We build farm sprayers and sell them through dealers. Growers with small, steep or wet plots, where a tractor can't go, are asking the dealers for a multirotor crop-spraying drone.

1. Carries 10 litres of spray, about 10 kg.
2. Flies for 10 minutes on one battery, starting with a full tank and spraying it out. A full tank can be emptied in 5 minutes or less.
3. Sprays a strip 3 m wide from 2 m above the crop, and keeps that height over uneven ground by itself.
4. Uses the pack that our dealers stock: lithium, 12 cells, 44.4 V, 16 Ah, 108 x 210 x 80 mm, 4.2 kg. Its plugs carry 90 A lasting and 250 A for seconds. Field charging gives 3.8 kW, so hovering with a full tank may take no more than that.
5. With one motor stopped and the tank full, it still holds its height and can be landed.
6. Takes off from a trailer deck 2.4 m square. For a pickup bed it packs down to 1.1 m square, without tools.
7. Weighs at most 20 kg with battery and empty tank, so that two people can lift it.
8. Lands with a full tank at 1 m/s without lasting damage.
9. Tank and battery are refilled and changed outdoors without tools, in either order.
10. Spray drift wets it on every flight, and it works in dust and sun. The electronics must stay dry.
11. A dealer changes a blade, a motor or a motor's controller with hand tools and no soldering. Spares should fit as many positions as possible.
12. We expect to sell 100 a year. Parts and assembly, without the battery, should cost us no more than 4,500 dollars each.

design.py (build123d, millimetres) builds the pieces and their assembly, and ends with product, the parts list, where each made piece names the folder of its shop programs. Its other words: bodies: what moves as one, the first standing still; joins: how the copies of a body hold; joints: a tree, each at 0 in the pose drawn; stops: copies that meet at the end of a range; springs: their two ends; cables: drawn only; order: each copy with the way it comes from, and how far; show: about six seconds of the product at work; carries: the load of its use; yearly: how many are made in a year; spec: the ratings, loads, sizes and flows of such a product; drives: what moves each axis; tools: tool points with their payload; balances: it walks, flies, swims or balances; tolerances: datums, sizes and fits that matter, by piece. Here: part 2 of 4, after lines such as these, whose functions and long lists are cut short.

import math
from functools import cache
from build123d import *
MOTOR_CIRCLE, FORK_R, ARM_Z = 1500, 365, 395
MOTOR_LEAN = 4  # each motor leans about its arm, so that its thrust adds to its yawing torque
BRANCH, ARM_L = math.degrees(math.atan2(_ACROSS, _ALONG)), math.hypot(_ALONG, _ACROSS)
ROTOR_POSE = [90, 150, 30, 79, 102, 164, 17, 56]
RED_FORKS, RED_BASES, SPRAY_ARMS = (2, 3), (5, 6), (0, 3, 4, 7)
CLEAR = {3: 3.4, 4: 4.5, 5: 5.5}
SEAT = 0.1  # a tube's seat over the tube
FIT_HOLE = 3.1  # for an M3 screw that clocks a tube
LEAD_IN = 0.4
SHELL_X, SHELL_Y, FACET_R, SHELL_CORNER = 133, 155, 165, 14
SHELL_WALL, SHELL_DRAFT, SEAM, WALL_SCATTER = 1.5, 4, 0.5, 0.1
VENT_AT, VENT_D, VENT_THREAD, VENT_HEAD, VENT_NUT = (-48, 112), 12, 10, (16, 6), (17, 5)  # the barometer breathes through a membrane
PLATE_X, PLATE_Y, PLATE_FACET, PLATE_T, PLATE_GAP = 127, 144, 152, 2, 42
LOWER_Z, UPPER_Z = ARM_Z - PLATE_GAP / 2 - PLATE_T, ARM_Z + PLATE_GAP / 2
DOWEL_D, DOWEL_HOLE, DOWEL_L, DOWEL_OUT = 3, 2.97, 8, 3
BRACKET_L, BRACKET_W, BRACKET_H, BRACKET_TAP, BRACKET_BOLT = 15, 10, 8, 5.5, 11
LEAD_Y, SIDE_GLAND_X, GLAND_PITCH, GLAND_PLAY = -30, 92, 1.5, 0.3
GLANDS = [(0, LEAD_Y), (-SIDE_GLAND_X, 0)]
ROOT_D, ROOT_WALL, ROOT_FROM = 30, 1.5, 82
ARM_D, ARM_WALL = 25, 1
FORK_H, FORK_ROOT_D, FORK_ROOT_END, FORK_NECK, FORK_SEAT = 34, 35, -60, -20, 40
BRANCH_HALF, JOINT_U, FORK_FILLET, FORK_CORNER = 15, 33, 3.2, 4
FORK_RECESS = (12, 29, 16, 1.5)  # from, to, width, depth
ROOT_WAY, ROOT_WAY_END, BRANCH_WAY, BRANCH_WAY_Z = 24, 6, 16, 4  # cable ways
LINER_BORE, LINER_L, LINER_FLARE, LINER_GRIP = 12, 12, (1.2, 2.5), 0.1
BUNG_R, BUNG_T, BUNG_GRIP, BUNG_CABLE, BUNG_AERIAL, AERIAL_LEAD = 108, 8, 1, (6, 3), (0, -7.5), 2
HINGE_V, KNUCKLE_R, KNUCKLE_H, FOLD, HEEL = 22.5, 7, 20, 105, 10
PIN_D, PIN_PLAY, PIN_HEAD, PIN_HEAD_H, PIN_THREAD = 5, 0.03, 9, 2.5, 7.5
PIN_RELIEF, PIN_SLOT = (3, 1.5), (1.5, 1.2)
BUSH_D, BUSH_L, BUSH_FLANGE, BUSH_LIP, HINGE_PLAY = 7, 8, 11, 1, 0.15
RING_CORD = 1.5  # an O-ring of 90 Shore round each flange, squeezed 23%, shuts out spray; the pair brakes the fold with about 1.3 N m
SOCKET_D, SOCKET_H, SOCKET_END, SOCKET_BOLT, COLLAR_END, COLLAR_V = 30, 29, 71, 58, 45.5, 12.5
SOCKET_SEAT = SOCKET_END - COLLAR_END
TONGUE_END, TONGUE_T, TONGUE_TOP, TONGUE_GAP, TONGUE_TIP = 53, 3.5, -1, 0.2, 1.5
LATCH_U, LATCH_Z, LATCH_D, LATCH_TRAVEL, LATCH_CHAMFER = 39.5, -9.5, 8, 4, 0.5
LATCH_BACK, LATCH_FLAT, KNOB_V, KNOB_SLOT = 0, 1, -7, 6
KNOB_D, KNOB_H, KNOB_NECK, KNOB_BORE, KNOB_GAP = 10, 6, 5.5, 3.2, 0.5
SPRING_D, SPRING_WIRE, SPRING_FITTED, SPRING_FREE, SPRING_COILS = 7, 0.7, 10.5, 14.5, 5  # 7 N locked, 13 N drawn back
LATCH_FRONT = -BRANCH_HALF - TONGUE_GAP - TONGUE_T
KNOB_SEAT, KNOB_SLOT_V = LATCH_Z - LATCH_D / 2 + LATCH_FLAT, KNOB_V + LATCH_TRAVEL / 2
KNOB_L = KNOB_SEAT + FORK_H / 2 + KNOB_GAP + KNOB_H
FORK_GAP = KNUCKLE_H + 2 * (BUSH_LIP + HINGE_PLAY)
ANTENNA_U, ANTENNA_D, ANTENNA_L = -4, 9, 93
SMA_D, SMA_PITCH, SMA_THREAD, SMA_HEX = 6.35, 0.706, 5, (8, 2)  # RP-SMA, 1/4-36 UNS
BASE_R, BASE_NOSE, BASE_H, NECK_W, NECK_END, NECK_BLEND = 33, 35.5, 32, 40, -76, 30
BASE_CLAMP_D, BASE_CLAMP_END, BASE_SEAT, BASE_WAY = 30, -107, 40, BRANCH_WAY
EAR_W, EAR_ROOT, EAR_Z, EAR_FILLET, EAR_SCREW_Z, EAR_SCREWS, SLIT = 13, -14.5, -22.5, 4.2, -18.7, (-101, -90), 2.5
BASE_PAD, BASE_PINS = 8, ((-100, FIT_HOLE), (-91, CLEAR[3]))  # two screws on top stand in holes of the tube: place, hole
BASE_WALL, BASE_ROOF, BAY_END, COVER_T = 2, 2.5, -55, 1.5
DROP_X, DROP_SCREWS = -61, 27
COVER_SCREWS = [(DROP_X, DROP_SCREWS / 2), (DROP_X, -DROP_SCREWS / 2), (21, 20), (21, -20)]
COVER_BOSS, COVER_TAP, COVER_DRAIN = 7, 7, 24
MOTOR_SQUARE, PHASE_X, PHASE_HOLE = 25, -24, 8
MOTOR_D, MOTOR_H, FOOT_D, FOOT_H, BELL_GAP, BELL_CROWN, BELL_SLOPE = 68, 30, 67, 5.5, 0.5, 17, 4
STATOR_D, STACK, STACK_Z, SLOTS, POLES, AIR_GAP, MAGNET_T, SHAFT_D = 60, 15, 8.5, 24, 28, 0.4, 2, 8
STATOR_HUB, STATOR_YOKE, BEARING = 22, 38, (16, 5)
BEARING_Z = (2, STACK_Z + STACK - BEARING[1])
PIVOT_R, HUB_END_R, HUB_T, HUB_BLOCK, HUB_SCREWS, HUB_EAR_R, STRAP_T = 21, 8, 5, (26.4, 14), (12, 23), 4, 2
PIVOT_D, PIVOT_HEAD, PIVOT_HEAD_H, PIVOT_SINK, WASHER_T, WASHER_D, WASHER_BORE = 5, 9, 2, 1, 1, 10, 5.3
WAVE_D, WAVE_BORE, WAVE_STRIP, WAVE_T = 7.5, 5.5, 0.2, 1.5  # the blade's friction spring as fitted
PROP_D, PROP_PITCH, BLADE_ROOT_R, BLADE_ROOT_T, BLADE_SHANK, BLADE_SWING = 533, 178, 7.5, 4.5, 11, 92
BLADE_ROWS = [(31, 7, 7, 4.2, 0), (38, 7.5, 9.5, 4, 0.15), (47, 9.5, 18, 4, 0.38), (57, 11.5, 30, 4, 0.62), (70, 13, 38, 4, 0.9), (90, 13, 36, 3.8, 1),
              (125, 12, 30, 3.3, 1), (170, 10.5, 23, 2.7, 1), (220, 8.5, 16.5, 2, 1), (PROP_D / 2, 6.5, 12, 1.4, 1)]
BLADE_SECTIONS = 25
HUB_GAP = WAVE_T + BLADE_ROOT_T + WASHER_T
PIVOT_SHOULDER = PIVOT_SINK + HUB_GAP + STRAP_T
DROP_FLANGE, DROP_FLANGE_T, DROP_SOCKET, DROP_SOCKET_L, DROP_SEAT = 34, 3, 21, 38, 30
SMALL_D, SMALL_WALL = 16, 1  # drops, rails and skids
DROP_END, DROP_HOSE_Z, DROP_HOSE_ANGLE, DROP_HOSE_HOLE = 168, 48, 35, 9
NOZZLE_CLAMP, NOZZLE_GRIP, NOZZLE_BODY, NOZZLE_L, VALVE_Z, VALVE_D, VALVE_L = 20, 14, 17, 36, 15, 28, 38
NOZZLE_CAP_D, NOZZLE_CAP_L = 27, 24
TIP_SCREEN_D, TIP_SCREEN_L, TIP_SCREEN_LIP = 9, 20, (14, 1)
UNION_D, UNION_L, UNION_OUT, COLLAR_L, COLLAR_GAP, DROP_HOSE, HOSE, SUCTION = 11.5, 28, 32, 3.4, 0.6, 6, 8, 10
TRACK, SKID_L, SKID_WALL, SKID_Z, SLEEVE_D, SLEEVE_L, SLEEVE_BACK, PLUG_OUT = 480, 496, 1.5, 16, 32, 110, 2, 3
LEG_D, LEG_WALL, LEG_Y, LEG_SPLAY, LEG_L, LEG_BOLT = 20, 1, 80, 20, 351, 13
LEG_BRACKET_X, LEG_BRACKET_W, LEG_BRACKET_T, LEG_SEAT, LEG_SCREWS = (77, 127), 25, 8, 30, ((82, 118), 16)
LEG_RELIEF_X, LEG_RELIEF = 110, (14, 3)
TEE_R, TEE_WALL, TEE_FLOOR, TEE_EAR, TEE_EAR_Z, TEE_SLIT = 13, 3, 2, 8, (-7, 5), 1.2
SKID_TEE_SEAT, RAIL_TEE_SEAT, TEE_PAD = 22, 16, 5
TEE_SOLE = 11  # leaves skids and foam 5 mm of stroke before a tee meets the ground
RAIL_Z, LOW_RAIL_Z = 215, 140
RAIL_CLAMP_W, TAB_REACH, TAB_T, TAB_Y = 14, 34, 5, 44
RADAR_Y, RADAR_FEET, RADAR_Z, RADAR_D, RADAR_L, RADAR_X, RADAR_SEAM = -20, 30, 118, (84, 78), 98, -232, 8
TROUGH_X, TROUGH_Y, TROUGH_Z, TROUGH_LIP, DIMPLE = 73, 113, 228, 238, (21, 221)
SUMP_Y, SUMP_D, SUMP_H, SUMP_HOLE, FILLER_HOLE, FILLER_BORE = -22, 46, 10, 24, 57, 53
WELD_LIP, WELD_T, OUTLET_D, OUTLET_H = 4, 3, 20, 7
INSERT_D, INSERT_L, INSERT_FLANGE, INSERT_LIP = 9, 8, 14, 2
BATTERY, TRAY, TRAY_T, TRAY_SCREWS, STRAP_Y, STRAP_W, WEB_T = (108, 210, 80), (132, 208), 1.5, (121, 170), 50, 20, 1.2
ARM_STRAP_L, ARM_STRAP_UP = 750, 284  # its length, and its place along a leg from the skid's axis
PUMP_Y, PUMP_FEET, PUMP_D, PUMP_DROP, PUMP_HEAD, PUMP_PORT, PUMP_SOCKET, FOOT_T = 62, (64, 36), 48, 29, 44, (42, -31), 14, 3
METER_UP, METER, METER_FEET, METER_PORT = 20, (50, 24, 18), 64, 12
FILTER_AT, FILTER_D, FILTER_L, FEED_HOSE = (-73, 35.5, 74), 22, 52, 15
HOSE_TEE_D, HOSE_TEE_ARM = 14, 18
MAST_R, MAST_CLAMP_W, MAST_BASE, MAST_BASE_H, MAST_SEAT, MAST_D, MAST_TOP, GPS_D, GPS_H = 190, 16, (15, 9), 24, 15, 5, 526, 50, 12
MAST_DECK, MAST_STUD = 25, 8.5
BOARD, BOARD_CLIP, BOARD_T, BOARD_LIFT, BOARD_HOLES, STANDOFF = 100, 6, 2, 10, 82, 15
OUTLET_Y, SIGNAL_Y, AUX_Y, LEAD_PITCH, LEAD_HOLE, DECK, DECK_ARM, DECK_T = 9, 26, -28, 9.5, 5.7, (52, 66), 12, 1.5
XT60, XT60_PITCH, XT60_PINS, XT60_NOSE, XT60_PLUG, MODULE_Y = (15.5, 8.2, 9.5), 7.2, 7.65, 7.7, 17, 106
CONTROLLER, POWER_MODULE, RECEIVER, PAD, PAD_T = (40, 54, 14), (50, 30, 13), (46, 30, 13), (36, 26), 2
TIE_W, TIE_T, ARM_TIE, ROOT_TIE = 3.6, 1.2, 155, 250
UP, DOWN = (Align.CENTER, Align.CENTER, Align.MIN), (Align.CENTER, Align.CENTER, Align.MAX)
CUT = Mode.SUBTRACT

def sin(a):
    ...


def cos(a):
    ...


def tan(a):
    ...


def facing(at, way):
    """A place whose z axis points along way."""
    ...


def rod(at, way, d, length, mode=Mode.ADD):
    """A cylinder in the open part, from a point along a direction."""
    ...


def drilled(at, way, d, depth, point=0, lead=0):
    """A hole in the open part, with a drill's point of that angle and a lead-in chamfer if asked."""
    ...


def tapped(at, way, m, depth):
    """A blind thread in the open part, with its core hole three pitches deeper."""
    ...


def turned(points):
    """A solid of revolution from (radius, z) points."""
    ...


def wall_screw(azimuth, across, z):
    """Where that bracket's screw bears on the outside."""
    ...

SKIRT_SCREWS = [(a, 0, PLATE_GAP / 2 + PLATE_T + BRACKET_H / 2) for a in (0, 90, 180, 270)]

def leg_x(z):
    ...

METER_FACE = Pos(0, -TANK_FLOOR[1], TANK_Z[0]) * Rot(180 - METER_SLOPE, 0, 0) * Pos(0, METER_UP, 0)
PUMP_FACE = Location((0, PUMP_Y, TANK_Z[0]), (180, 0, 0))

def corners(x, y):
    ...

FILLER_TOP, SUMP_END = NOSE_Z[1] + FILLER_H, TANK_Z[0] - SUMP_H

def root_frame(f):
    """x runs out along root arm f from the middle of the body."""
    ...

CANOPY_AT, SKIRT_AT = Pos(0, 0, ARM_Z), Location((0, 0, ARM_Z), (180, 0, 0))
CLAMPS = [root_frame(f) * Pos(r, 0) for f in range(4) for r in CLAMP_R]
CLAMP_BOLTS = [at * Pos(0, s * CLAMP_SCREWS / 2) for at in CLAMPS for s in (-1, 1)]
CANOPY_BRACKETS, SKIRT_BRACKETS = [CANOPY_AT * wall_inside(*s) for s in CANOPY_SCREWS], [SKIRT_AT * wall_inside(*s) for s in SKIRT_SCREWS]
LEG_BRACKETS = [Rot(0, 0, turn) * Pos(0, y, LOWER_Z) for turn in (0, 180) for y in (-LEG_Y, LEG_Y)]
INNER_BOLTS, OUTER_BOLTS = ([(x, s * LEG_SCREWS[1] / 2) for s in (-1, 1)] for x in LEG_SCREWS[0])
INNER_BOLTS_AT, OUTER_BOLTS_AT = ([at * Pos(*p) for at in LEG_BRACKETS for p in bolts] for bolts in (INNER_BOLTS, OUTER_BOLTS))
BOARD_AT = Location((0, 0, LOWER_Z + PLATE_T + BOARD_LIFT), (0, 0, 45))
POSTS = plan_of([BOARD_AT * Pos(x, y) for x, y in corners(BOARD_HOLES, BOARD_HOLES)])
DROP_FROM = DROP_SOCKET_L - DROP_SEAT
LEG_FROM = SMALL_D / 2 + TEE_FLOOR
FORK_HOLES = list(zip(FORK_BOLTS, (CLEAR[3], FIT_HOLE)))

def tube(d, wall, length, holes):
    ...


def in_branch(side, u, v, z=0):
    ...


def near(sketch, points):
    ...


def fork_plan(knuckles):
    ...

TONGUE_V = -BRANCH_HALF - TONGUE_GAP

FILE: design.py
def tongue_plan():
    """Both tongues. Each is so long that its inner face meets the button of a closing arm at 20 degrees, and presses it in."""
    edge = [tuple(in_branch(1, TONGUE_END, v))[:2] for v in (LATCH_FRONT, TONGUE_V)] + [tuple(in_branch(1, JOINT_U, v))[:2] for v in (TONGUE_V, 0)]
    with BuildSketch() as plan:
        Polygon(*edge, (0, 0), *[(x, -y) for x, y in edge[::-1]], (-LATCH_FRONT / sin(BRANCH), 0), align=None)
        fillet(near(plan, [(-LATCH_FRONT / sin(BRANCH), 0)]), FORK_FILLET)
        fillet(near(plan, [(x, side * y) for x, y in edge[:2] for side in (-1, 1)]), TONGUE_TIP)
    return plan.sketch


def barrel(d, height):
    """A tube socket's section, with a flat above and below for its bolts."""
    with BuildSketch() as section:
        Circle(d / 2)
        Rectangle(2 * d, height, mode=Mode.INTERSECT)
    return section.sketch


def make_fork():
    core, cheeks, root = fork_plan(False), fork_plan(True), Plane.YZ.offset(FORK_ROOT_END) * barrel(FORK_ROOT_D, FORK_H)
    tongues, (start, end, width, depth) = Pos(0, 0, TONGUE_TOP) * tongue_plan(), FORK_RECESS
    with BuildPart() as fork:
        extrude(core, amount=FORK_H / 2, both=True)
        extrude(tongues, amount=FORK_H / 2 + TONGUE_TOP, dir=(0, 0, -1))
        for z in (FORK_GAP / 2, -FORK_H / 2):
            extrude(Pos(0, 0, z) * cheeks, amount=(FORK_H - FORK_GAP) / 2, dir=(0, 0, 1))
        extrude(root, amount=FORK_NECK - FORK_ROOT_END)
        drilled((FORK_ROOT_END, 0, 0), (1, 0, 0), ROOT_D + SEAT, FORK_SEAT, lead=LEAD_IN)
        drilled((FORK_ROOT_END, 0, 0), (1, 0, 0), ROOT_WAY, ROOT_WAY_END - FORK_ROOT_END)
        for x, size in FORK_HOLES:
            drilled((x, 0, -FORK_H), (0, 0, 1), size, 2 * FORK_H)
        drilled((ANTENNA_U, 0, -FORK_H / 2), (0, 0, 1), SMA_D, FORK_H / 2)  # a drain, tapped for the antenna's socket
        for side in (-1, 1):
            with BuildSketch(Plane.XY.offset(FORK_H / 2)), Locations(Location(in_branch(side, (start + end) / 2, 0), side * BRANCH)):
                RectangleRounded(end - start, width, 5)
            extrude(amount=-depth, mode=CUT)
            drilled(in_branch(side, JOINT_U, 0, BRANCH_WAY_Z), in_branch(side, -1, 0), BRANCH_WAY, JOINT_U, point=118)
            drilled(in_branch(side, JOINT_U, HINGE_V, FORK_H / 2), (0, 0, -1), PIN_D, FORK_H, lead=LEAD_IN)
            drilled(in_branch(side, JOINT_U, TONGUE_V + FORK_FILLET, TONGUE_TOP), (0, 0, -1), 2 * FORK_FILLET, FORK_H)  # relief at the root of the tongue
            drilled(in_branch(side, LATCH_U, LATCH_FRONT, LATCH_Z), in_branch(side, 0, 1), LATCH_D, TONGUE_T)
    return fork.part


def touch(point, r, sense):
    """Where a line from a point touches the circle r about the origin."""
    a = math.degrees(math.atan2(point[1], point[0]) + sense * math.acos(r / math.hypot(*point)))
    return r * cos(a), r * sin(a)


def knuckle_plan():
    """About the hinge; the heel lies flat on the fork when the arm is folded."""
    reach, root, end = HINGE_V - BRANCH_HALF, -HINGE_V, (COLLAR_END - JOINT_U, SOCKET_D / 2 + 2 - HINGE_V)
    heel = [(x * cos(FOLD) + y * sin(FOLD), y * cos(FOLD) - x * sin(FOLD)) for x, y in ((-HEEL, -reach), (0, -reach))]
    with BuildSketch() as plan:
        Circle(KNUCKLE_R)
        Polygon((0, 0), touch(heel[0], KNUCKLE_R, -1), *heel, touch(heel[1], KNUCKLE_R, 1), align=None)
        Polygon((0, 0), (0, root), (end[0], root), end, touch(end, KNUCKLE_R, 1), align=None)
        fillet(near(plan, [(0, -KNUCKLE_R)]), FORK_FILLET)
    return plan.sketch


def knob_slot():
    """Its ends stop the knob, and it drains the button's bore."""
    with BuildSketch() as slot:
        with Locations((LATCH_U, KNOB_SLOT_V)):
            SlotOverall(KNOB_NECK + LATCH_TRAVEL, KNOB_SLOT, rotation=90)
    return slot.sketch


def arm_socket(side):
    """Its cross bolt leans as its motor does, so that all tubes and bases are alike and none can be set wrongly."""
    tube_end, knuckle = Rot(MOTOR_LEAN, 0, 0) * (Plane.YZ.offset(COLLAR_END) * barrel(SOCKET_D, SOCKET_H)), Pos(JOINT_U, HINGE_V) * knuckle_plan()
    slot, bolt = Pos(0, 0, LATCH_Z) * knob_slot(), Vector(0, -sin(MOTOR_LEAN), cos(MOTOR_LEAN))
    with BuildPart() as socket:
        with Locations((JOINT_U, -BRANCH_HALF)):
            Box(COLLAR_END - JOINT_U, BRANCH_HALF + COLLAR_V, FORK_H, align=(Align.MIN, Align.MIN, Align.CENTER))
        extrude(knuckle, amount=KNUCKLE_H / 2, both=True)
        extrude(tube_end, amount=SOCKET_SEAT)
        drilled((SOCKET_END, 0, 0), (-1, 0, 0), ARM_D + SEAT, SOCKET_SEAT, lead=LEAD_IN)
        drilled((COLLAR_END, 0, BRANCH_WAY_Z), (-1, 0, 0), BRANCH_WAY, COLLAR_END - JOINT_U)
        drilled(Vector(SOCKET_BOLT, 0, 0) - bolt * SOCKET_D, bolt, FIT_HOLE, 2 * SOCKET_D)
        drilled((JOINT_U, HINGE_V, KNUCKLE_H / 2), (0, 0, -1), BUSH_D, KNUCKLE_H)
        drilled((LATCH_U, -BRANCH_HALF, LATCH_Z), (0, 1, 0), LATCH_D, BRANCH_HALF + LATCH_BACK + SPRING_FITTED, lead=LEAD_IN)
        extrude(slot, amount=FORK_H / 2, dir=(0, 0, -1), mode=CUT)
        if side < 0:
            mirror(about=Plane.XZ, mode=Mode.REPLACE)
    return socket.part


def make_left_socket():
    return arm_socket(1)


def make_right_socket():
    return arm_socket(-1)


def hinge_pin_profile():
    r, shoulder, end = (PIN_D - PIN_PLAY) / 2, 1 - FORK_H, 1 - FORK_H - PIN_THREAD
    return [(0, end), (1.5, end), (2, end + 0.5), (2, shoulder - PIN_RELIEF[1]), (PIN_RELIEF[0] / 2, shoulder - PIN_RELIEF[1]), (PIN_RELIEF[0] / 2, shoulder), (r - 0.3, shoulder),
            (r, shoulder + 0.3), (r, 0), (PIN_HEAD / 2, 0), (PIN_HEAD / 2, PIN_HEAD_H - 0.5), (PIN_HEAD / 2 - 0.5, PIN_HEAD_H), (0, PIN_HEAD_H)]


def make_hinge_pin():
    with BuildPart() as pin:
        add(turned(hinge_pin_profile()))
        with Locations((0, 0, PIN_HEAD_H)):
            Box(2 * PIN_HEAD, *PIN_SLOT, align=DOWN, mode=CUT)
    return pin.part


def make_hinge_bush():
    return turned([(PIN_D / 2, BUSH_LIP), (BUSH_FLANGE / 2, BUSH_LIP), (BUSH_FLANGE / 2, 0), (BUSH_D / 2, 0), (BUSH_D / 2, BUSH_LIP + 0.5 - BUSH_L),
                   (BUSH_D / 2 - 0.3, BUSH_LIP - BUSH_L), (PIN_D / 2, BUSH_LIP - BUSH_L)])


def make_friction_ring():
    with BuildPart() as ring:
        Torus((BUSH_FLANGE + RING_CORD) / 2, RING_CORD / 2)
    return ring.part


def socket_liner_profile():
    bore, r, (wide, long) = LINER_BORE / 2, (BRANCH_WAY + LINER_GRIP) / 2, LINER_FLARE
    return [(r - LEAD_IN, 0), (r, LEAD_IN), (r, LINER_L - LEAD_IN), (r - LEAD_IN, LINER_L), (bore + wide, LINER_L), (bore, LINER_L - long), (bore, long), (bore + wide, 0)]


def make_socket_liner():
    return turned(socket_liner_profile())


def latch_button_profile():
    """z points out of the socket, from the outer face of the tongue: the end lies flush there when the arm is locked."""
    r, back = (LATCH_D - PIN_PLAY) / 2, LATCH_FRONT - LATCH_BACK
    return [(0, back), (r - LATCH_CHAMFER, back), (r, back + LATCH_CHAMFER), (r, -LATCH_CHAMFER), (r - LATCH_CHAMFER, 0), (0, 0)]


KNOB_SPOT = (LATCH_D / 2 - LATCH_FLAT, 0, LATCH_FRONT - KNOB_V)  # on the button, whose x points down


def make_latch_button():
    with BuildPart() as button:
        add(turned(latch_button_profile()))
        with Locations(KNOB_SPOT):
            Box(LATCH_D, LATCH_D, KNOB_SLOT, align=(Align.MIN, Align.CENTER, Align.CENTER), mode=CUT)
        drilled(KNOB_SPOT, (-1, 0, 0), 3, LATCH_D)
    return button.part


def latch_knob_profile():
    bore, neck, r, shoulder = KNOB_BORE / 2, KNOB_NECK / 2, KNOB_D / 2, KNOB_L - KNOB_H
    return [(bore, 0), (neck, 0), (neck, shoulder), (r, shoulder), (r, KNOB_L - 1), (r - 1, KNOB_L), (bore, KNOB_L)]


def make_latch_knob():
    return turned(latch_knob_profile())


def make_latch_spring():
    return tube(SPRING_D, SPRING_WIRE, SPRING_FITTED, [])


def make_cable_tie(d):
    """Round a tube along z and the hose that lies against it at +x."""
    centre = (d + HOSE) / 2
    with BuildPart() as tie:
        with BuildSketch():
            for grow, mode in ((TIE_T, Mode.ADD), (0, CUT)):
                big, small = d / 2 + grow, HOSE / 2 + grow
                c = (big - small) / centre
                s = math.sqrt(1 - c * c)
                Circle(big, mode=mode)
                Polygon((big * c, -big * s), (centre + small * c, -small * s), (centre + small * c, small * s), (big * c, big * s), align=None, mode=mode)
                with Locations((centre, 0)):
                    Circle(small, mode=mode)
        extrude(amount=TIE_W / 2, both=True)
        with Locations((centre + HOSE / 2 + 2.6, 0, 0)):
            Box(4.6, 6.4, 6.2)
    return tie.part


def make_antenna_socket():
    """It is screwed into the fork, on z = 0, while its lead is still free."""
    with BuildPart() as socket:
        with BuildSketch():
            RegularPolygon(SMA_HEX[0] / 2, 6, major_radius=False)
        extrude(amount=-SMA_HEX[1])
        rod((0, 0, SMA_THREAD), (0, 0, -1), SMA_D, 2 * SMA_THREAD + SMA_HEX[1])
        drilled((0, 0, SMA_THREAD), (0, 0, -1), 2.4, SMA_THREAD)
    return socket.part


def make_radio_antenna():
    r = ANTENNA_D / 2
    return turned([(SMA_D / 2, 0), (r, 0), (r, -28), (r - 0.8, -32), (r - 0.3, -48), (r - 0.3, 3 - ANTENNA_L), (2, -ANTENNA_L), (0, -ANTENNA_L), (0, -SMA_THREAD - 1), (SMA_D / 2, -SMA_THREAD - 1)])


# ======== Motor base

BASE_TOP, BASE_UNDER = BASE_H / 2, COVER_T - BASE_H / 2


def keyhole(r, width, end, blend, nose=None):
    """A round end with a neck toward -x."""
    shoulder = -math.sqrt(r * r - width * width / 4)
    with BuildSketch() as plan:
        Circle(r)
        with Locations((end / 2, 0)):
            Rectangle(-end, width)
        fillet(near(plan, [(shoulder, width / 2), (shoulder, -width / 2)]), blend)
        if nose:
            with BuildLine():
                for s in (-1, 1):
                    TangentArc((r * cos(55), s * r * sin(55)), (nose, 0), tangent=(sin(55), -s * cos(55)))
                    Line((0, 0), (r * cos(55), s * r * sin(55)))
            make_face()
    return plan.sketch


def base_plan():
    return keyhole(BASE_R, NECK_W, NECK_END, NECK_BLEND, BASE_NOSE)


def bay_plan():
    room = keyhole(BASE_R - BASE_WALL, NECK_W - 2 * BASE_WALL, BAY_END, NECK_BLEND + BASE_WALL)
    with BuildSketch() as plan:
        add(room)
        with Locations(*COVER_SCREWS[2:]):
            Circle(COVER_BOSS / 2, mode=CUT)
        fillet([v for v in plan.vertices() if v.X < BAY_END + 0.01 or any(abs(math.hypot(v.X - x, v.Y - y) - COVER_BOSS / 2) < 0.01 and abs(math.hypot(v.X, v.Y) - BASE_R + BASE_WALL) < 0.01 for x, y in COVER_SCREWS[2:])], 5.2)
    return plan.sketch


EAR_END, SLIT_END = EAR_SCREWS[1] + 6, NECK_END - 4


def make_motor_base():
    plan, bay = Pos(0, 0, BASE_UNDER) * base_plan(), Pos(0, 0, BASE_UNDER) * bay_plan()
    with BuildPart() as base:
        with BuildSketch(Plane.YZ.offset(BASE_CLAMP_END)) as clamp:
            Circle(BASE_CLAMP_D / 2)
            with Locations((0, EAR_Z / 2)):
                Rectangle(EAR_W, -EAR_Z)
            fillet([v for v in clamp.vertices() if EAR_Z + 1 < v.Y < -1], EAR_FILLET)
            pad = [(side * BASE_PAD / 2, BASE_TOP) for side in (1, -1)]
            Polygon((0, 0), touch(pad[0], BASE_CLAMP_D / 2, -1), *pad, touch(pad[1], BASE_CLAMP_D / 2, 1), align=None)
        extrude(amount=NECK_END - BASE_CLAMP_END)
        with Locations((EAR_END, 0, EAR_ROOT)):
            Box(NECK_W, NECK_W, 10, align=(Align.MIN, Align.CENTER, Align.MAX), mode=CUT)
        extrude(plan, amount=BASE_TOP - BASE_UNDER, dir=(0, 0, 1))
        extrude(bay, amount=BASE_TOP - BASE_ROOF - BASE_UNDER, dir=(0, 0, 1), mode=CUT)
        drilled((BASE_CLAMP_END, 0, 0), (1, 0, 0), ARM_D + SEAT, BASE_SEAT, lead=LEAD_IN)
        drilled((BASE_CLAMP_END, 0, 0), (1, 0, 0), BASE_WAY, BAY_END - BASE_CLAMP_END + 4)
        with BuildSketch(), Locations((SLIT_END - 20, 0)):
            SlotOverall(40, SLIT)
        extrude(amount=EAR_Z, mode=CUT)
        for x in EAR_SCREWS:
            drilled((x, 0, EAR_SCREW_Z), (0, 1, 0), CLEAR[3], EAR_W)
            drilled((x, 0, EAR_SCREW_Z), (0, -1, 0), 3, EAR_W)
        for x, _ in BASE_PINS:
            drilled((x, 0, 0), (0, 0, 1), 3, BASE_TOP)
        for x, y in COVER_SCREWS:
            tapped((x, y, BASE_UNDER), (0, 0, 1), 3, COVER_TAP)
        for x, y in corners(MOTOR_SQUARE, MOTOR_SQUARE):
            drilled((x, y, BASE_TOP), (0, 0, -1), CLEAR[4], BASE_ROOF)
        drilled((PHASE_X, 0, BASE_TOP), (0, 0, -1), PHASE_HOLE, BASE_ROOF)
    return base.part


def make_base_cover():
    plan = base_plan()
    with BuildPart() as cover:
        with BuildSketch():
            add(plan)
            with Locations(*COVER_SCREWS):
                Circle(CLEAR[3] / 2, mode=CUT)
            with Locations((COVER_DRAIN, 0)):
                Circle(1.5, mode=CUT)  # drain
        extrude(amount=COVER_T)
    return cover.part


# ======== Motor: a bought outrunner, drawn from the face it stands on

def make_motor_foot():
    seat, top = BEARING[0] / 2, STACK_Z + STACK
    with BuildPart() as foot:
        add(turned([(seat, 0), (FOOT_D / 2 - 1, 0), (FOOT_D / 2 - 1, 1.5), (FOOT_D / 2, 2), (FOOT_D / 2, FOOT_H - 1), (FOOT_D / 2 - 1, FOOT_H), (STATOR_HUB / 2 + 2, FOOT_H), (STATOR_HUB / 2 + 2, STACK_Z),
                    (STATOR_HUB / 2, STACK_Z), (STATOR_HUB / 2, top), (seat, top), (seat, BEARING_Z[1]), (seat - 1, BEARING_Z[1]), (seat - 1, BEARING_Z[0] + BEARING[1]), (seat, BEARING_Z[0] + BEARING[1])]))
        with Locations(*corners(MOTOR_SQUARE, MOTOR_SQUARE)):
            Cylinder(2, FOOT_H, align=UP, mode=CUT)
        drilled((PHASE_X, 0, 0), (0, 0, 1), PHASE_HOLE, FOOT_H)
    return foot.part


def make_motor_stator():
    coil = (STATOR_D - STATOR_YOKE) / 2 - 3
    with BuildPart() as stator:
        with BuildSketch(Plane.XY.offset(STACK_Z)):
            Circle(STATOR_D / 2)
            with PolarLocations(STATOR_D / 2, SLOTS, 180 / SLOTS):
                Rectangle(STATOR_D - STATOR_YOKE - 1, 0.8, mode=CUT)
            Circle(STATOR_HUB / 2, mode=CUT)
        extrude(amount=STACK)
        with Locations((0, 0, STACK_Z + STACK / 2)), PolarLocations(STATOR_YOKE / 2 + 1 + coil / 2, SLOTS):
            Box(coil, 4, STACK + 4)  # end turns of the coils
    return stator.part


def make_motor_bell():
    rim, yoke, shaft, top = MOTOR_D / 2, STATOR_D / 2 + AIR_GAP + MAGNET_T, SHAFT_D / 2, STACK_Z + STACK
    with BuildPart() as bell:
        add(turned([(0, 0.8), (shaft + 1.2, 0.8), (shaft + 1.2, BEARING_Z[0]), (shaft, BEARING_Z[0]), (shaft, top), (shaft + 1.2, top), (shaft + 1.2, top + 1), (16.5, top + 1), (17.5, top + 4),
                    (BELL_CROWN + 1, top + 4), (yoke, top + 1.3), (yoke, FOOT_H + BELL_GAP), (rim, FOOT_H + BELL_GAP), (rim, MOTOR_H - BELL_SLOPE - 0.6), (rim - 0.6, MOTOR_H - BELL_SLOPE + 0.2),
                    (BELL_CROWN, MOTOR_H), (shaft - 0.015, MOTOR_H), (shaft - 0.015, MOTOR_H + HUB_T), (shaft - 0.5, MOTOR_H + HUB_T + 0.5), (0, MOTOR_H + HUB_T + 0.5)]))
        with Locations((0, 0, STACK_Z + STACK / 2)), PolarLocations(yoke - MAGNET_T / 2 + 0.1, POLES):
            Box(MAGNET_T + 0.2, 5.4, STACK + 1)
        with Locations(*[(x, y, MOTOR_H) for x, y in corners(*HUB_SCREWS)]):
            Cylinder(1.5, 6, align=DOWN, mode=CUT)
    return bell.part


def make_motor_bearing():
    inner, outer, w = SHAFT_D / 2, BEARING[0] / 2, BEARING[1]
    return turned([(inner, 0), (inner + 1.3, 0), (inner + 1.3, 0.4), (outer - 1.3, 0.4), (outer - 1.3, 0), (outer, 0), (outer, w), (outer - 1.3, w), (outer - 1.3, w - 0.4),
                   (inner + 1.3, w - 0.4), (inner + 1.3, w), (inner, w)])


# ======== Propeller

def make_propeller_hub():
    ears = (HUB_SCREWS[0] + 2 * HUB_EAR_R, HUB_SCREWS[1] + 2 * HUB_EAR_R)
    with BuildPart() as hub:
        with BuildSketch() as plan:
            SlotCenterToCenter(2 * PIVOT_R, 2 * HUB_END_R)
            RectangleRounded(*ears, HUB_EAR_R)
            fillet(near(plan, corners(ears[0], 2 * HUB_END_R)), 3.2)
        extrude(amount=HUB_T)
        with Locations((0, 0, HUB_T)):
            Box(*HUB_BLOCK, HUB_GAP, align=UP)  # its corners stop the blades
        drilled((0, 0, 0), (0, 0, 1), SHAFT_D, HUB_T + HUB_GAP, lead=LEAD_IN)
        with Locations(*corners(*HUB_SCREWS)):
            Cylinder(CLEAR[3] / 2, HUB_T, align=UP, mode=CUT)
        with GridLocations(2 * PIVOT_R, 1, 2, 1):
            Cylinder(2, HUB_T, align=UP, mode=CUT)
        for side in (-1, 1):  # with the strap, these seats hold each pivot at both ends against 1100 N
            drilled((side * PIVOT_R, 0, HUB_T), (0, 0, -1), PIVOT_D, PIVOT_SINK)
    return hub.part


def make_hub_strap():
    with BuildPart() as strap:
        with BuildSketch():
            SlotCenterToCenter(2 * PIVOT_R, 2 * HUB_END_R)
            with GridLocations(2 * PIVOT_R, 1, 2, 1):
                Circle(PIVOT_D / 2, mode=CUT)
        extrude(amount=STRAP_T)
    return strap.part


def blade(hand):
    """About its pivot, along +x. Hand 1 leads with its +y edge, and turns anticlockwise seen from above."""
    sections = []
    for i in range(BLADE_SECTIONS):
        r = BLADE_ROWS[0][0] + i * (PROP_D / 2 - BLADE_ROWS[0][0]) / (BLADE_SECTIONS - 1)
        inner, outer = next(pair for pair in zip(BLADE_ROWS, BLADE_ROWS[1:]) if r <= pair[1][0] + 1e-6)
        lead, trail, thick, share = (u + (v - u) * (r - inner[0]) / (outer[0] - inner[0]) for u, v in zip(inner[1:], outer[1:]))
        twist, chord = share * math.degrees(math.atan(PROP_PITCH / (2 * math.pi * r))), lead + trail
        foil = [(1, 0.08), (0.7, 0.36), (0.35, 0.56), (0.1, 0.4), (0, 0), (0.1, -0.32), (0.35, -0.44), (0.7, -0.26), (1, -0.08)]
        points = [(r - PIVOT_R, hand * ((lead - c * chord) * cos(twist) - t * thick * sin(twist)), (lead - c * chord) * sin(twist) + t * thick * cos(twist)) for c, t in foil]
        skin = Edge.make_spline([Vector(p) for p in points], parameters=[0, 3, 6, 8, 9, 10, 12, 15, 18])
        sections.append(Face(Wire([skin, Edge.make_line(points[-1], points[0])])))
    with BuildPart() as part:
        with BuildSketch():
            Circle(BLADE_ROOT_R)
            Rectangle(BLADE_SHANK, 2 * BLADE_ROOT_R, align=(Align.MIN, Align.CENTER))
            Circle(PIVOT_D / 2 + 0.05, mode=CUT)
        extrude(amount=BLADE_ROOT_T / 2, both=True)
        loft(sections)
    return part.part


def make_anticlockwise_blade():
    return blade(1)


def make_clockwise_blade():
    return blade(-1)

def make_blade_screw():
    shoulder, end = PIVOT_SHOULDER, STRAP_T + HUB_GAP + HUB_T
    with BuildPart() as screw:
        add(turned([(0, PIVOT_HEAD_H), (PIVOT_HEAD / 2 - 0.4, PIVOT_HEAD_H), (PIVOT_HEAD / 2, PIVOT_HEAD_H - 0.4), (PIVOT_HEAD / 2, 0), (PIVOT_D / 2 - 0.01, 0), (PIVOT_D / 2 - 0.01, -shoulder), (2, -shoulder),
                    (2, 0.4 - end), (1.6, -end), (0, -end)]))
        with BuildSketch(Plane.XY.offset(PIVOT_HEAD_H)):
            RegularPolygon(1.25, 6, major_radius=False)
        extrude(amount=-2.5, mode=CUT)
    return screw.part


def make_blade_washer():
    return tube(WASHER_D, (WASHER_D - WASHER_BORE) / 2, WASHER_T, [])


def make_blade_wave_spring():
    """Its turns are drawn as two bowed rings, 0.1 into the hub and into the blade"""
    high = WAVE_T / 2 + 0.1
    with BuildPart() as spring:
        with BuildSketch(Plane.XZ):
            Ellipse(WAVE_D / 2 + 0.2, high)
            Ellipse(WAVE_D / 2 - 0.5, high - WAVE_STRIP, mode=CUT)
        extrude(amount=WAVE_D, both=True)
        Cylinder(WAVE_D / 2, 2 * WAVE_T, mode=Mode.INTERSECT)
        Cylinder(WAVE_BORE / 2, 2 * WAVE_T, mode=CUT)
    return spring.part


# ======== Nozzle drops: z points down

def drop_flange_profile():
    seat, way = (SMALL_D + SEAT) / 2, SMALL_D / 2 - 2
    return [(way, 0), (DROP_FLANGE / 2, 0), (DROP_FLANGE / 2, DROP_FLANGE_T), (DROP_SOCKET / 2, DROP_FLANGE_T), (DROP_SOCKET / 2, DROP_SOCKET_L - 0.8), (DROP_SOCKET / 2 - 0.8, DROP_SOCKET_L),
            (seat + LEAD_IN, DROP_SOCKET_L), (seat, DROP_SOCKET_L - LEAD_IN), (seat, DROP_FROM), (way, DROP_FROM)]


def make_drop_flange():
    with BuildPart() as flange:
        add(turned(drop_flange_profile()))
        with GridLocations(1, DROP_SCREWS, 1, 2):
            Cylinder(CLEAR[3] / 2, DROP_FLANGE_T, align=UP, mode=CUT)
    return flange.part


NOZZLE_EAR = NOZZLE_CLAMP / 2 + 3
NOZZLE_SPIGOT = [(NOZZLE_BODY / 2 + bead, z) for bead, z in ((0, 0), (0, 4), (0.5, 4), (0.5, 5), (0, 7), (0, 10))]


def make_nozzle_body():
    """The tube ends on z = 0; the valve against dripping points along +x."""
    end = (0, 0, NOZZLE_L + NOZZLE_SPIGOT[-1][1])
    with BuildPart() as body:
        add(turned([(1.3, -12), (1.9, -12), (2.4, -8), (2, -8), (2, 0), (SMALL_D / 2, 0), (SMALL_D / 2, -NOZZLE_GRIP), (NOZZLE_CLAMP / 2, -NOZZLE_GRIP), (NOZZLE_CLAMP / 2, 3), (NOZZLE_BODY / 2, 4), (NOZZLE_BODY / 2, NOZZLE_L - 5),
                    (NOZZLE_BODY / 2 + 1.5, NOZZLE_L - 5), (NOZZLE_BODY / 2 + 1.5, NOZZLE_L), *[(r, NOZZLE_L + z) for r, z in NOZZLE_SPIGOT], (1.3, NOZZLE_L + 10)]))
        with Locations((-NOZZLE_EAR + 0.5, 0, -NOZZLE_GRIP / 2)):
            Box(8, 9, 9)  # the clamp's ear
        rod((-NOZZLE_EAR, -7, -NOZZLE_GRIP / 2), (0, 1, 0), 5.5, 14)  # and its screw
        rod((3, 0, VALVE_Z), (1, 0, 0), NOZZLE_BODY - 1, 12)
        with BuildSketch(Plane.YZ.offset(VALVE_L - 25)), Locations((0, VALVE_Z)):
            Circle(VALVE_D / 2)
            with PolarLocations(VALVE_D / 2 + 1.6, 8):
                Circle(2.8, mode=CUT)
        extrude(amount=15)
        rod((VALVE_L - 10, 0, VALVE_Z), (1, 0, 0), 17, 10)
        drilled((0, 0, VALVE_Z), (1, 0, 0), 2, VALVE_L - 20)
        drilled(end, (0, 0, -1), TIP_SCREEN_D + 3, TIP_SCREEN_L + 2)
        drilled(end, (0, 0, -1), *TIP_SCREEN_LIP)
    return body.part


def make_tip_strainer():
    """The cap holds its lip on z = 0. Its basket of mesh is drawn as an open sleeve"""
    r, lip, thick = TIP_SCREEN_D / 2, TIP_SCREEN_LIP[0] / 2 - 0.1, TIP_SCREEN_LIP[1]
    return turned([(r - 1, 0), (lip, 0), (lip, -thick), (r, -thick), (r, -TIP_SCREEN_L), (r - 1, -TIP_SCREEN_L)])


def make_nozzle_cap():
    r = NOZZLE_CAP_D / 2
    with BuildPart() as cap:
        add(turned([*NOZZLE_SPIGOT[::-1], (r - 2, 0), (r - 1.5, 2), (r - 1.5, 11), (r - 4, 17), (r - 6.5, NOZZLE_CAP_L - 2), (3.5, NOZZLE_CAP_L - 2), (2.5, NOZZLE_CAP_L), (0.6, NOZZLE_CAP_L),
                    (0.6, NOZZLE_CAP_L - 3), (2, NOZZLE_CAP_L - 5), (2, 10)]))
        with Locations((0, 0, 7)), PolarLocations(r - 1, 4):
            Box(3.5, 3, 10)  # wings
    return cap.part


# ======== Landing gear

LEG_TOP = Vector(TRACK / 2, 0, SKID_Z - LOWER_Z) + Vector(-sin(LEG_SPLAY), 0, cos(LEG_SPLAY)) * (LEG_FROM + LEG_L)  # in the leg bracket
LEG_DOWN = Vector(sin(LEG_SPLAY), 0, -cos(LEG_SPLAY))


def make_leg_bracket():
    (inner, outer), half = LEG_BRACKET_X, LEG_D / 2 + 3
    across, mouth = Vector(cos(LEG_SPLAY), 0, sin(LEG_SPLAY)) * half, LEG_TOP + LEG_DOWN * LEG_SEAT
    a, b = mouth - across, mouth + across
    armpit = (a.X + (a.Z + LEG_BRACKET_T) * tan(LEG_SPLAY), -LEG_BRACKET_T)
    with BuildPart() as bracket:
        with BuildSketch(Plane.XZ) as side:
            Polygon((inner, 0), (inner, -LEG_BRACKET_T), armpit, (a.X, a.Z), (b.X, b.Z), (outer, b.Z + (b.X - outer) / tan(LEG_SPLAY)), (outer, 0), align=None)
            fillet(near(side, [armpit]), 7)
        extrude(amount=LEG_BRACKET_W / 2, both=True)
        drilled(mouth, -LEG_DOWN, LEG_D + SEAT, LEG_SEAT, lead=LEAD_IN)
        drilled(LEG_TOP + LEG_DOWN * LEG_BOLT - (0, LEG_BRACKET_W, 0), (0, 1, 0), CLEAR[3], 2 * LEG_BRACKET_W)
        drilled((LEG_RELIEF_X, 0, 0), (0, 0, -1), *LEG_RELIEF)  # room for a clamp screw's head
        for x, y in INNER_BOLTS:
            drilled((x, y, 0), (0, 0, -1), CLEAR[4], LEG_BRACKET_T)
        for x, y in OUTER_BOLTS:
            tapped((x, y, 0), (0, 0, -1), 4, LEG_BRACKET_T - 0.5)
    return bracket.part


def split_ring(bore, r, width, shoulder, top):
    """A slit clamp on a tube along y. Its ear points along +x, and its back rises to top, shoulder wide each way."""
    low, high = TEE_EAR_Z
    end = (r + TEE_EAR, low)
    with BuildPart() as ring:
        with BuildSketch(Plane.XZ):
            Circle(r)
            Polygon((0, 0), touch(end, r, -1), end, (end[0], high), (r, high), (r, top if shoulder >= r else r / 2), *([] if shoulder >= r else [(shoulder, top)]), (-shoulder, top),
                    touch((-shoulder, top), r, 1), align=None)
            Circle(bore / 2, mode=CUT)
            Rectangle(2 * r + 2 * TEE_EAR, TEE_SLIT, align=(Align.MIN, Align.CENTER), mode=CUT)
        extrude(amount=width / 2, both=True)
        for side in (-1, 1):
            drilled((0, side * width / 2, 0), (0, -side, 0), bore, LEAD_IN, lead=LEAD_IN)
        drilled((r + TEE_EAR / 2, 0, 0), (0, 0, 1), CLEAR[4], high)
        drilled((r + TEE_EAR / 2, 0, 0), (0, 0, -1), 4, r)
    return ring.part


def tee_sizes(through, branch, seat):
    """Bore, width and height of a clamp on one tube, with a socket along +z for the end of another."""
    return through + SEAT / 2, branch + 2 * TEE_WALL - 1, through / 2 + TEE_FLOOR + seat


def make_skid_tee():
    bore, width, top = tee_sizes(SMALL_D, LEG_D, SKID_TEE_SEAT)
    ring, socket = split_ring(bore, TEE_R, width, TEE_R, TEE_R), Pos(0, 0, TEE_R) * barrel(LEG_D + 2 * TEE_WALL, width)
    upright = Vector(sin(LEG_SPLAY), 0, cos(LEG_SPLAY))
    with BuildPart() as tee:
        add(ring)
        split(bisect_by=Plane(origin=-upright * TEE_SOLE, z_dir=upright))
        extrude(socket, amount=top - TEE_R)
        drilled((0, 0, top), (0, 0, -1), LEG_D + SEAT, SKID_TEE_SEAT, lead=LEAD_IN)
        drilled((0, -width, LEG_FROM + LEG_BOLT), (0, 1, 0), CLEAR[3], 2 * width)
    return tee.part


def make_rail_tee():
    """Both its screws come from -z, clear of the rail: one draws the clamp shut, and one stands in a hole of the leg."""
    bore, width, top = tee_sizes(LEG_D, SMALL_D, RAIL_TEE_SEAT)
    ring, socket = split_ring(bore, TEE_R, width, TEE_PAD, TEE_R), Pos(0, 0, TEE_R) * barrel(SMALL_D + 2 * TEE_WALL, width)
    with BuildPart() as tee:
        add(ring, rotation=(180, 0, 0))
        with BuildSketch(Plane.XZ):
            Polygon((0, 0), (TEE_R + TEE_EAR, -TEE_EAR_Z[0]), (TEE_R, TEE_R), (-TEE_R, TEE_R), (-TEE_R, 0), align=None)
            Circle(bore / 2 + 1, mode=CUT)
        extrude(amount=width / 2, both=True)
        extrude(socket, amount=top - TEE_R)
        drilled((0, 0, top), (0, 0, -1), SMALL_D + SEAT, RAIL_TEE_SEAT, lead=LEAD_IN)
        drilled((TEE_R + TEE_EAR / 2, 0, 0), (0, 0, 1), 4, TEE_R)
        drilled((0, 0, 0), (0, 0, -1), 3, TEE_R)
    return tee.part


RAIL_RING = SMALL_D / 2 + 3


def make_rail_clamp():
    """Its tab points along -x, flush with the ring's underside."""
    ring = split_ring(SMALL_D + SEAT / 2, RAIL_RING, RAIL_CLAMP_W, RAIL_RING, RAIL_RING)
    with BuildPart() as clamp:
        add(ring)
        with BuildSketch(Plane.XZ) as web:
            Polygon((0, -RAIL_RING), (0, 0), (-RAIL_RING, 0), (-RAIL_RING, TAB_T - RAIL_RING), (-TAB_REACH - 7, TAB_T - RAIL_RING), (-TAB_REACH - 7, -RAIL_RING), align=None)
            fillet(near(web, [(-RAIL_RING, TAB_T - RAIL_RING)]), 4.2)
            Circle(SMALL_D / 2 + 1, mode=CUT)
        extrude(amount=RAIL_CLAMP_W / 2, both=True)
        drilled((-TAB_REACH, 0, 0), (0, 0, -1), CLEAR[5], RAIL_RING)
    return clamp.part


def make_skid_plug():
    r, shank = SMALL_D / 2, SMALL_D / 2 - SKID_WALL + 0.05
    return turned([(0, PLUG_OUT), (r - 1.5, PLUG_OUT), (r, PLUG_OUT - 1.5), (r, 0), (shank, 0), (shank, -11), (shank - 1, -12), (shank - 2, -12), (shank - 2, 0), (0, 0)])


def make_arm_strap():
    """Wound up on a leg, as it flies. Unwound, it ties two folded arms to a root tube"""
    r, halves = LEG_D / 2, 15  # half turns about two centres; the first lies on the leg
    grow = (ARM_STRAP_L / math.pi - halves * (r + WEB_T / 2)) * 2 / (halves * (halves - 1))
    end = -r - (halves - 1) * grow
    with BuildPart() as strap:
        with BuildSketch():
            with BuildLine():
                for i in range(halves):
                    centre, side = i % 2 * grow, 1 - i % 2 * 2
                    for bow in (r + i * grow, r + i * grow + WEB_T):
                        ThreePointArc((centre - bow, 0), (centre, side * bow), (centre + bow, 0))
                Line((r, 0), (r + WEB_T, 0))
                Line((end, 0), (end - WEB_T, 0))
            make_face()
        extrude(amount=STRAP_W)
    return strap.part


RADAR_FACE = -leg_x(LOW_RAIL_Z) - RAIL_RING


def make_radar():
    """Its foot lies on z = 0, between its two screws; x points up."""
    neck, rise = RADAR_FACE - RADAR_X, RADAR_Z - LOW_RAIL_Z + TAB_REACH
    with BuildPart() as radar:
        with Locations((rise, 0, neck)):
            Cone(RADAR_D[0] / 2, RADAR_D[1] / 2, RADAR_L, align=UP)
        fillet(radar.edges().sort_by(Axis.Z)[-1], 5)
        chamfer(radar.edges().sort_by(Axis.Z)[0], 1.5)
        with Locations((rise, 0, neck + RADAR_SEAM)):
            Torus(RADAR_D[0] / 2, 0.8, mode=CUT)  # the seam between dome and base
        with BuildSketch(), Locations((4, 0)):
            RectangleRounded(26, RADAR_FEET + 16, 6)
        with BuildSketch(Plane.XY.offset(neck)), Locations((rise - 2, 0)):
            RectangleRounded(50, RADAR_FEET + 22, 14)
        loft()
        with GridLocations(1, RADAR_FEET, 1, 2):
            Cylinder(2.5, 10, align=UP, mode=CUT)
    return radar.part


# ======== Antenna mast

MAST_RING = ROOT_D / 2 + 3


def make_mast_clamp():
    ring = split_ring(ROOT_D + SEAT / 2, MAST_RING, MAST_CLAMP_W, MAST_BASE[0] / 2 + 2, MAST_DECK)
    with BuildPart() as clamp:
        add(ring)
        drilled((0, 0, MAST_DECK), (0, 0, -1), 6, MAST_DECK)
    return clamp.part


def mast_base_profile():
    wide, narrow = (d / 2 for d in MAST_BASE)
    return [(0, -MAST_STUD), (2.3, -MAST_STUD), (3, 0.7 - MAST_STUD), (3, -2), (2.3, -2), (2.3, 0), (wide, 0), (wide, 8), (narrow, MAST_BASE_H), (0, MAST_BASE_H)]


def make_mast_base():
    with BuildPart() as base:
        add(turned(mast_base_profile()))
        drilled((0, 0, MAST_BASE_H), (0, 0, -1), MAST_D + SEAT, MAST_SEAT, point=140)
    return base.part


def make_satellite_antenna():
    """The mast ends on z = 0."""
    r = GPS_D / 2
    with BuildPart() as disc:
        with BuildSketch(Plane.XZ):
            with BuildLine():
                Polyline((0, GPS_H - 5), (0, 0), (MAST_D / 2 + 0.05, 0), (MAST_D / 2 + 0.05, -9), (4.5, -9), (6, -5), (r - 8, -4.5))
                ThreePointArc((r - 8, -4.5), (r - 3, -3), (r, 0))
                Line((r, 0), (r, 1.5))
                ThreePointArc((r, 1.5), (r - 4, 4.2), (r - 10, 5.8))
                TangentArc((0, GPS_H - 5), (r - 10, 5.8), tangent=(1, 0))
            make_face()
        revolve(axis=Axis.Z)
    return disc.part


# ======== Standard screws and nuts

@cache
def make_screw(kind, m, length):
    with BuildPart() as screw:
        if kind == "ISO4762":
            head, high, key = {3: (5.5, 3, 2.5), 4: (7, 4, 3)}[m]
            crown = [(head / 2, high - m / 10), (head / 2 - m / 10, high)]
        else:
            head, high, key = {3: (5.7, 1.65, 2), 4: (7.6, 2.2, 2.5), 5: (9.5, 2.75, 3)}[m]
            crown = [(head / 2, high * 0.15), (head * 0.41, high * 0.6), (key * 0.62, high)]
        add(turned([(0, -length), (m * 0.38, -length), (m / 2, m * 0.12 - length), (m / 2, 0), (head / 2, 0), *crown, (0, high)]))
        with BuildSketch(Plane.XY.offset(high)):
            RegularPolygon(key / 2, 6, major_radius=False)
        extrude(amount=-0.55 * high, mode=CUT)
    return screw.part


@cache
def make_locknut(m):
    flats, body, high = {3: (5.5, 2.4, 4), 4: (7, 3.2, 5)}[m]
    with BuildPart() as nut:
        with BuildSketch():
            RegularPolygon(flats / 2, 6, major_radius=False)
        extrude(amount=body)
        with Locations((0, 0, body)):
            Cone(flats * 0.47, flats * 0.4, high - body, align=UP)
        Cylinder(m / 2, high, align=UP, mode=CUT)
    return nut.part


def make_dowel():
    r = DOWEL_D / 2
    return turned([(0, 0), (r - 0.3, 0), (r, 0.3), (r, DOWEL_L - 0.3), (r - 0.3, DOWEL_L), (0, DOWEL_L)])


# ======== Where every copy stands, and on which body

ARMS, FORKS = range(8), range(4)
SIDE = [1 if k % 2 else -1 for k in ARMS]  # the branch of its fork, and the sense in which its rotor turns
FORK_AT = [root_frame(f) * Pos(FORK_R, 0) for f in FORKS]
BRANCH_AT = [FORK_AT[k // 2] * Rot(0, 0, SIDE[k] * BRANCH) for k in ARMS]
BASE_AT = [BRANCH_AT[k] * Pos(ARM_L, 0) * Rot(SIDE[k] * MOTOR_LEAN, 0, 0) for k in ARMS]
MOTOR_AT = [at * Pos(0, 0, BASE_TOP) for at in BASE_AT]
HUB_TURN = [ROTOR_POSE[k] - (45 + 90 * (k // 2) + SIDE[k] * BRANCH) for k in ARMS]
HUB_AT = [MOTOR_AT[k] * Location((0, 0, MOTOR_H), (0, 0, HUB_TURN[k])) for k in ARMS]
PIVOT_AT = [[HUB_AT[k] * Rot(0, 0, turn) * Pos(PIVOT_R, 0, HUB_T) for turn in (0, 180)] for k in ARMS]
HINGE_AT = [BRANCH_AT[k] * Pos(JOINT_U, SIDE[k] * HINGE_V) for k in ARMS]
LATCH_AT = [BRANCH_AT[k] * Plane((LATCH_U, SIDE[k] * LATCH_FRONT, LATCH_Z), (0, 0, -1), (0, -SIDE[k], 0)).location for k in ARMS]
TUBE_AT = [BRANCH_AT[k] * Rot(SIDE[k] * MOTOR_LEAN, 0, 0) for k in ARMS]
DROP_AT = {k: BASE_AT[k] * Location((DROP_X, 0, -BASE_H / 2), (0, 180, 0)) for k in SPRAY_ARMS}
UNION_AT = {k: DROP_AT[k] * Location((SMALL_D / 2, 0, DROP_HOSE_Z), (0, 90 + DROP_HOSE_ANGLE, 0)) * Pos(0, 0, UNION_OUT + UNION_L / 2) for k in SPRAY_ARMS}
GEAR_AT = [Rot(0, 0, turn) * Location((TRACK / 2, 0, SKID_Z), (0, -LEG_SPLAY, 0)) for turn in (0, 180)]  # y along a skid, z up its legs
LEG_AT = [at * Pos(0, y) for at in GEAR_AT for y in (-LEG_Y, LEG_Y)]
MAST_AT = root_frame(2) * Location((MAST_R, 0, 0), (0, 0, -90))
FLIP, ALONG_X, ALONG_Y = Rot(180, 0, 0), Rot(0, 90, 0), Rot(-90, 0, 0)
TRAY_Z = TROUGH_Z + INSERT_LIP
DECK_Z = LOWER_Z + PLATE_T + BOARD_LIFT + BOARD_T + STANDOFF
PUMP_AT, METER_AT = PUMP_FACE * Pos(0, 0, INSERT_LIP), METER_FACE * Pos(0, 0, INSERT_LIP)
PUMP_ROTOR_AT = PUMP_AT * Pos(0, 20, PUMP_DROP) * ALONG_Y
ELBOW_AT = Location((0, SUMP_Y, SUMP_END - OUTLET_H), (0, 180, 0))
TEE_MOUTH = HOSE_TEE_ARM + COLLAR_GAP + COLLAR_L
FEED_SPOT = (METER_AT * Pos(-METER[0] / 2 - FEED_HOSE - TEE_MOUTH, 0, METER_PORT)).position  # in line with the flow meter's outlet
HOSE_TEE_AT = [Plane(FEED_SPOT, (0, 1, -0.5), (-1, 0, 0)).location, Plane((-199, -110, 256), (0, 1, 0), (-0.45, 0, 1)).location, Plane((181, 0, 244), (0, 0, -1), (0, 1, 0)).location]
PANEL_AT = Pos(SIDE_GLAND_X, 0, LOWER_Z) * FLIP
AUX_AT = [BOARD_AT * Rot(0, 0, 90 * f) * Pos(BOARD / 2, AUX_Y, BOARD_T) for f in FORKS]  # pump, throttle inputs, none, power module
MAIN_PLUGS = [facing((69, -190, 240), (0.3, 0, -1)), facing((84, -190, 242), (0.27, 0, -1))]
PACK_PLUGS = [facing((-33, -192, 225), (-0.55, 0, -1)), facing((-49, -190, 226), (-0.55, 0, -1))]
BALANCE_AT = Plane((-41, -160, 252), (0, 0, 1), (-1, -0.2, -0.1)).location

PLACES = {}


def place(name, body, *spots):
    PLACES.setdefault(name, []).extend((at, body) for at in spots)
    return [f"{name}-{len(PLACES[name]) - i}" for i in reversed(range(len(spots)))]


def at_of(copy):
    name, _, number = copy.rpartition("-")
    return PLACES[name][int(number) - 1][0]


def point(at, x=0, y=0, z=0):
    return [round(v, 3) for v in (at * Pos(x, y, z)).position]


def way(at, x=0, y=0, z=1):
    return [round(v, 6) for v in ((at * Pos(x, y, z)).position - at.position).normalized()]


def put(copies, local=(0, 0, 1), travel=40):
    """Steps that bring the copies along a direction of their own; those that come the same way share a step."""
    steps = {}
    for copy in copies:
        steps.setdefault(tuple(way(at_of(copy), *local)), []).append(copy)
    return [{"put": group, "from": list(source), "travel": travel} for source, group in steps.items()]


def first(copies):
    return [{"put": list(copies)}]


def group(name, steps, source, travel):
    return [{"group": name, "steps": steps}, {"put": ["@" + name], "from": list(source), "travel": travel}]


def tied(copies, how="tied"):
    return [{"put": list(copies), "in_place": how}]


JOINS, ORDER, JOINTS, STOPS, SPRINGS, DRIVES = [], [], [], [], [], []
BELOW, ABOVE, BACK = (0, 0, -1), (0, 0, 1), (-1, 0, 0)


def join(how, firsts, seconds):
    JOINS.extend([a, b, how] for a, b in zip(firsts, seconds * (len(firsts) // len(seconds))))


def frame(name, *spots):
    return place(name, "frame", *spots)


def cross_bolt(name, body, at, width):
    """A bolt along z of that place, and its nut."""
    return put(place(name, body, at * Pos(0, 0, width / 2)), travel=50) + put(place("Bolt nut", body, at * Pos(0, 0, -width / 2) * FLIP), travel=10)


def lay_centre():
    top = Pos(0, 0, LOWER_Z + PLATE_T)
    plate, clamps = frame("Lower plate", Pos(0, 0, LOWER_Z)), frame("Lower clamp", *CLAMPS)
    dowels = frame("Root dowel", *[at * Pos(0, 0, DOWEL_OUT - ROOT_D / 2 - DOWEL_L) for at in CLAMPS[::2]])  # at the inner end, where the tube bends least
    join("press", dowels, clamps[::2])
    ORDER.extend(first(plate))
    nuts, gasket = frame("Clinch nut", *[at * Pos(0, 0, PLATE_T) for at in INNER_BOLTS_AT]), frame("Plate gasket", top)
    join("press", nuts, plate)
    join("glue", gasket, plate)
    glands = [Location((x, y, LOWER_Z), (0, 0, 90)) for x, y in GLANDS]
    ORDER.extend(put(nuts) + put(gasket) + put(frame("Large gland", *[at * FLIP for at in glands]), travel=15) + put(frame("Large gland nut", *[at * Pos(0, 0, PLATE_T) for at in glands]), travel=12)
                 + put(frame("Pump socket", PANEL_AT), travel=15) + put(frame("Pump socket nut", top * Pos(SIDE_GLAND_X, 0)), travel=12)
                 + put(frame("Vent plug", Pos(*VENT_AT, LOWER_Z) * FLIP), travel=15) + put(frame("Vent nut", top * Pos(*VENT_AT)), travel=12))
    ORDER.extend(put(clamps) + put(frame("Clamp screw with thread lock", *[at * Pos(0, 0, LOWER_Z - ARM_Z) * FLIP for at in CLAMP_BOLTS])) + put(dowels))
    board = frame("Power board", BOARD_AT)
    edges = [BOARD_AT * Rot(0, 0, 90 * (k // 2)) * Pos(BOARD / 2, SIDE[k] * OUTLET_Y, BOARD_T) for k in ARMS]
    outlets, plugs = frame("Motor outlet", *edges), frame("Motor plug", *edges)
    connectors = (frame("Signal connector", *[BOARD_AT * Rot(0, 0, 90 * f) * Pos(BOARD / 2, SIGNAL_Y, BOARD_T) for f in FORKS])
                  + frame("Pump connector", AUX_AT[0]) + frame("Throttle connector", AUX_AT[1]) + frame("Module connector", AUX_AT[3]))
    join("solder", outlets + connectors, board)
    join("press", plugs, outlets)  # their sprung contacts hold them, and a hand pulls them out
    ORDER.extend(put(frame("Board spacer", *[top * Pos(x, y) for x, y in POSTS])) + group("board", first(board) + put(outlets + connectors) + put(plugs, (1, 0, 0), 12), ABOVE, 40)
                 + put(frame("Deck standoff", *[Pos(x, y, DECK_Z - STANDOFF) for x, y in POSTS])) + put(frame("Board screw", *[Pos(x, y, LOWER_Z) * FLIP for x, y in POSTS])))
    deck = frame("Controller deck", Pos(0, 0, DECK_Z))
    seats = [Location((0, 0, DECK_Z + DECK_T), (0, 0, 90)), top * Pos(0, -MODULE_Y), top * Pos(0, MODULE_Y)]
    pads = frame("Foam pad", *seats)
    units = frame("Flight controller", Pos(0, 0, DECK_Z + DECK_T + PAD_T)) + frame("Power module", seats[1] * Pos(0, 0, PAD_T)) + frame("Receiver", seats[2] * Pos(0, 0, PAD_T))
    join("glue", pads + units, deck + plate + plate + pads)
    ORDER.extend(put(deck) + put(frame("Deck screw", *[Pos(x, y, DECK_Z + DECK_T) for x, y in POSTS])) + put(pads) + put(units))
    ORDER.extend(put(frame("Shell bracket", *SKIRT_BRACKETS)) + put(frame("Bracket screw", *[at * Pos(-BRACKET_BOLT, 0, -BRACKET_H / 2 - PLATE_T) * FLIP for at in SKIRT_BRACKETS]))
                 + put(frame("Skirt", SKIRT_AT), travel=60) + put(frame("Shell screw", *[SKIRT_AT * wall_screw(*s) * Pos(0, 0, WALL_SCATTER) for s in SKIRT_SCREWS]))
                 + put(frame("Leg bracket", *LEG_BRACKETS), BELOW, 60) + put(frame("Leg bracket screw with thread lock", *[at * Pos(0, 0, PLATE_T) for at in OUTER_BOLTS_AT]))
                 + put(frame("Inner bracket screw with thread lock", *[at * Pos(0, 0, -LEG_BRACKET_T) * FLIP for at in INNER_BOLTS_AT])))
    for f in FORKS:
        root, seal = frame("Root tube", root_frame(f) * Pos(ROOT_FROM, 0) * ALONG_X), frame("Arm seal", root_frame(f) * Pos(FACET_R, 0) * ALONG_X)
        bung = frame("Root bung", root_frame(f) * Plane.YZ.offset(BUNG_R).location)
        join("press", seal + bung, root)
        steps = first(root) + put(seal, travel=190) + put(bung, BELOW)
        if f == 2:
            ring = frame("Mast clamp", MAST_AT)
            join("clamp", ring, root)
            steps += put(ring, (0, 1, 0), 180) + ring_screws([MAST_AT], MAST_RING)
        ORDER.extend(group(f"root {f + 1}", steps, ABOVE, 60))
    strips = [strip for name in ("Side seam strip", "End seam strip") for strip in frame(name, CANOPY_AT, CANOPY_AT * Rot(0, 0, 180))]
    join("glue", strips, ["Skirt-1"])
    uppers = frame("Upper clamp", *CLAMPS)
    lid = (first(frame("Upper plate", Pos(0, 0, UPPER_Z))) + put(frame("Shell bracket", *CANOPY_BRACKETS), BELOW)
           + put(frame("Bracket screw", *[at * Pos(-BRACKET_BOLT, 0, BRACKET_H / 2 + PLATE_T) for at in CANOPY_BRACKETS])))
    ORDER.extend(put(strips) + put(uppers) + group("upper plate", lid, ABOVE, 40) + put(frame("Long clamp screw", *[at * Pos(0, 0, UPPER_Z + PLATE_T - ARM_Z) for at in CLAMP_BOLTS])))


def ring_screws(rings, r):
    return put(frame("Ring screw with thread lock", *[at * Pos(r + TEE_EAR / 2, 0, TEE_EAR_Z[1]) for at in rings]))
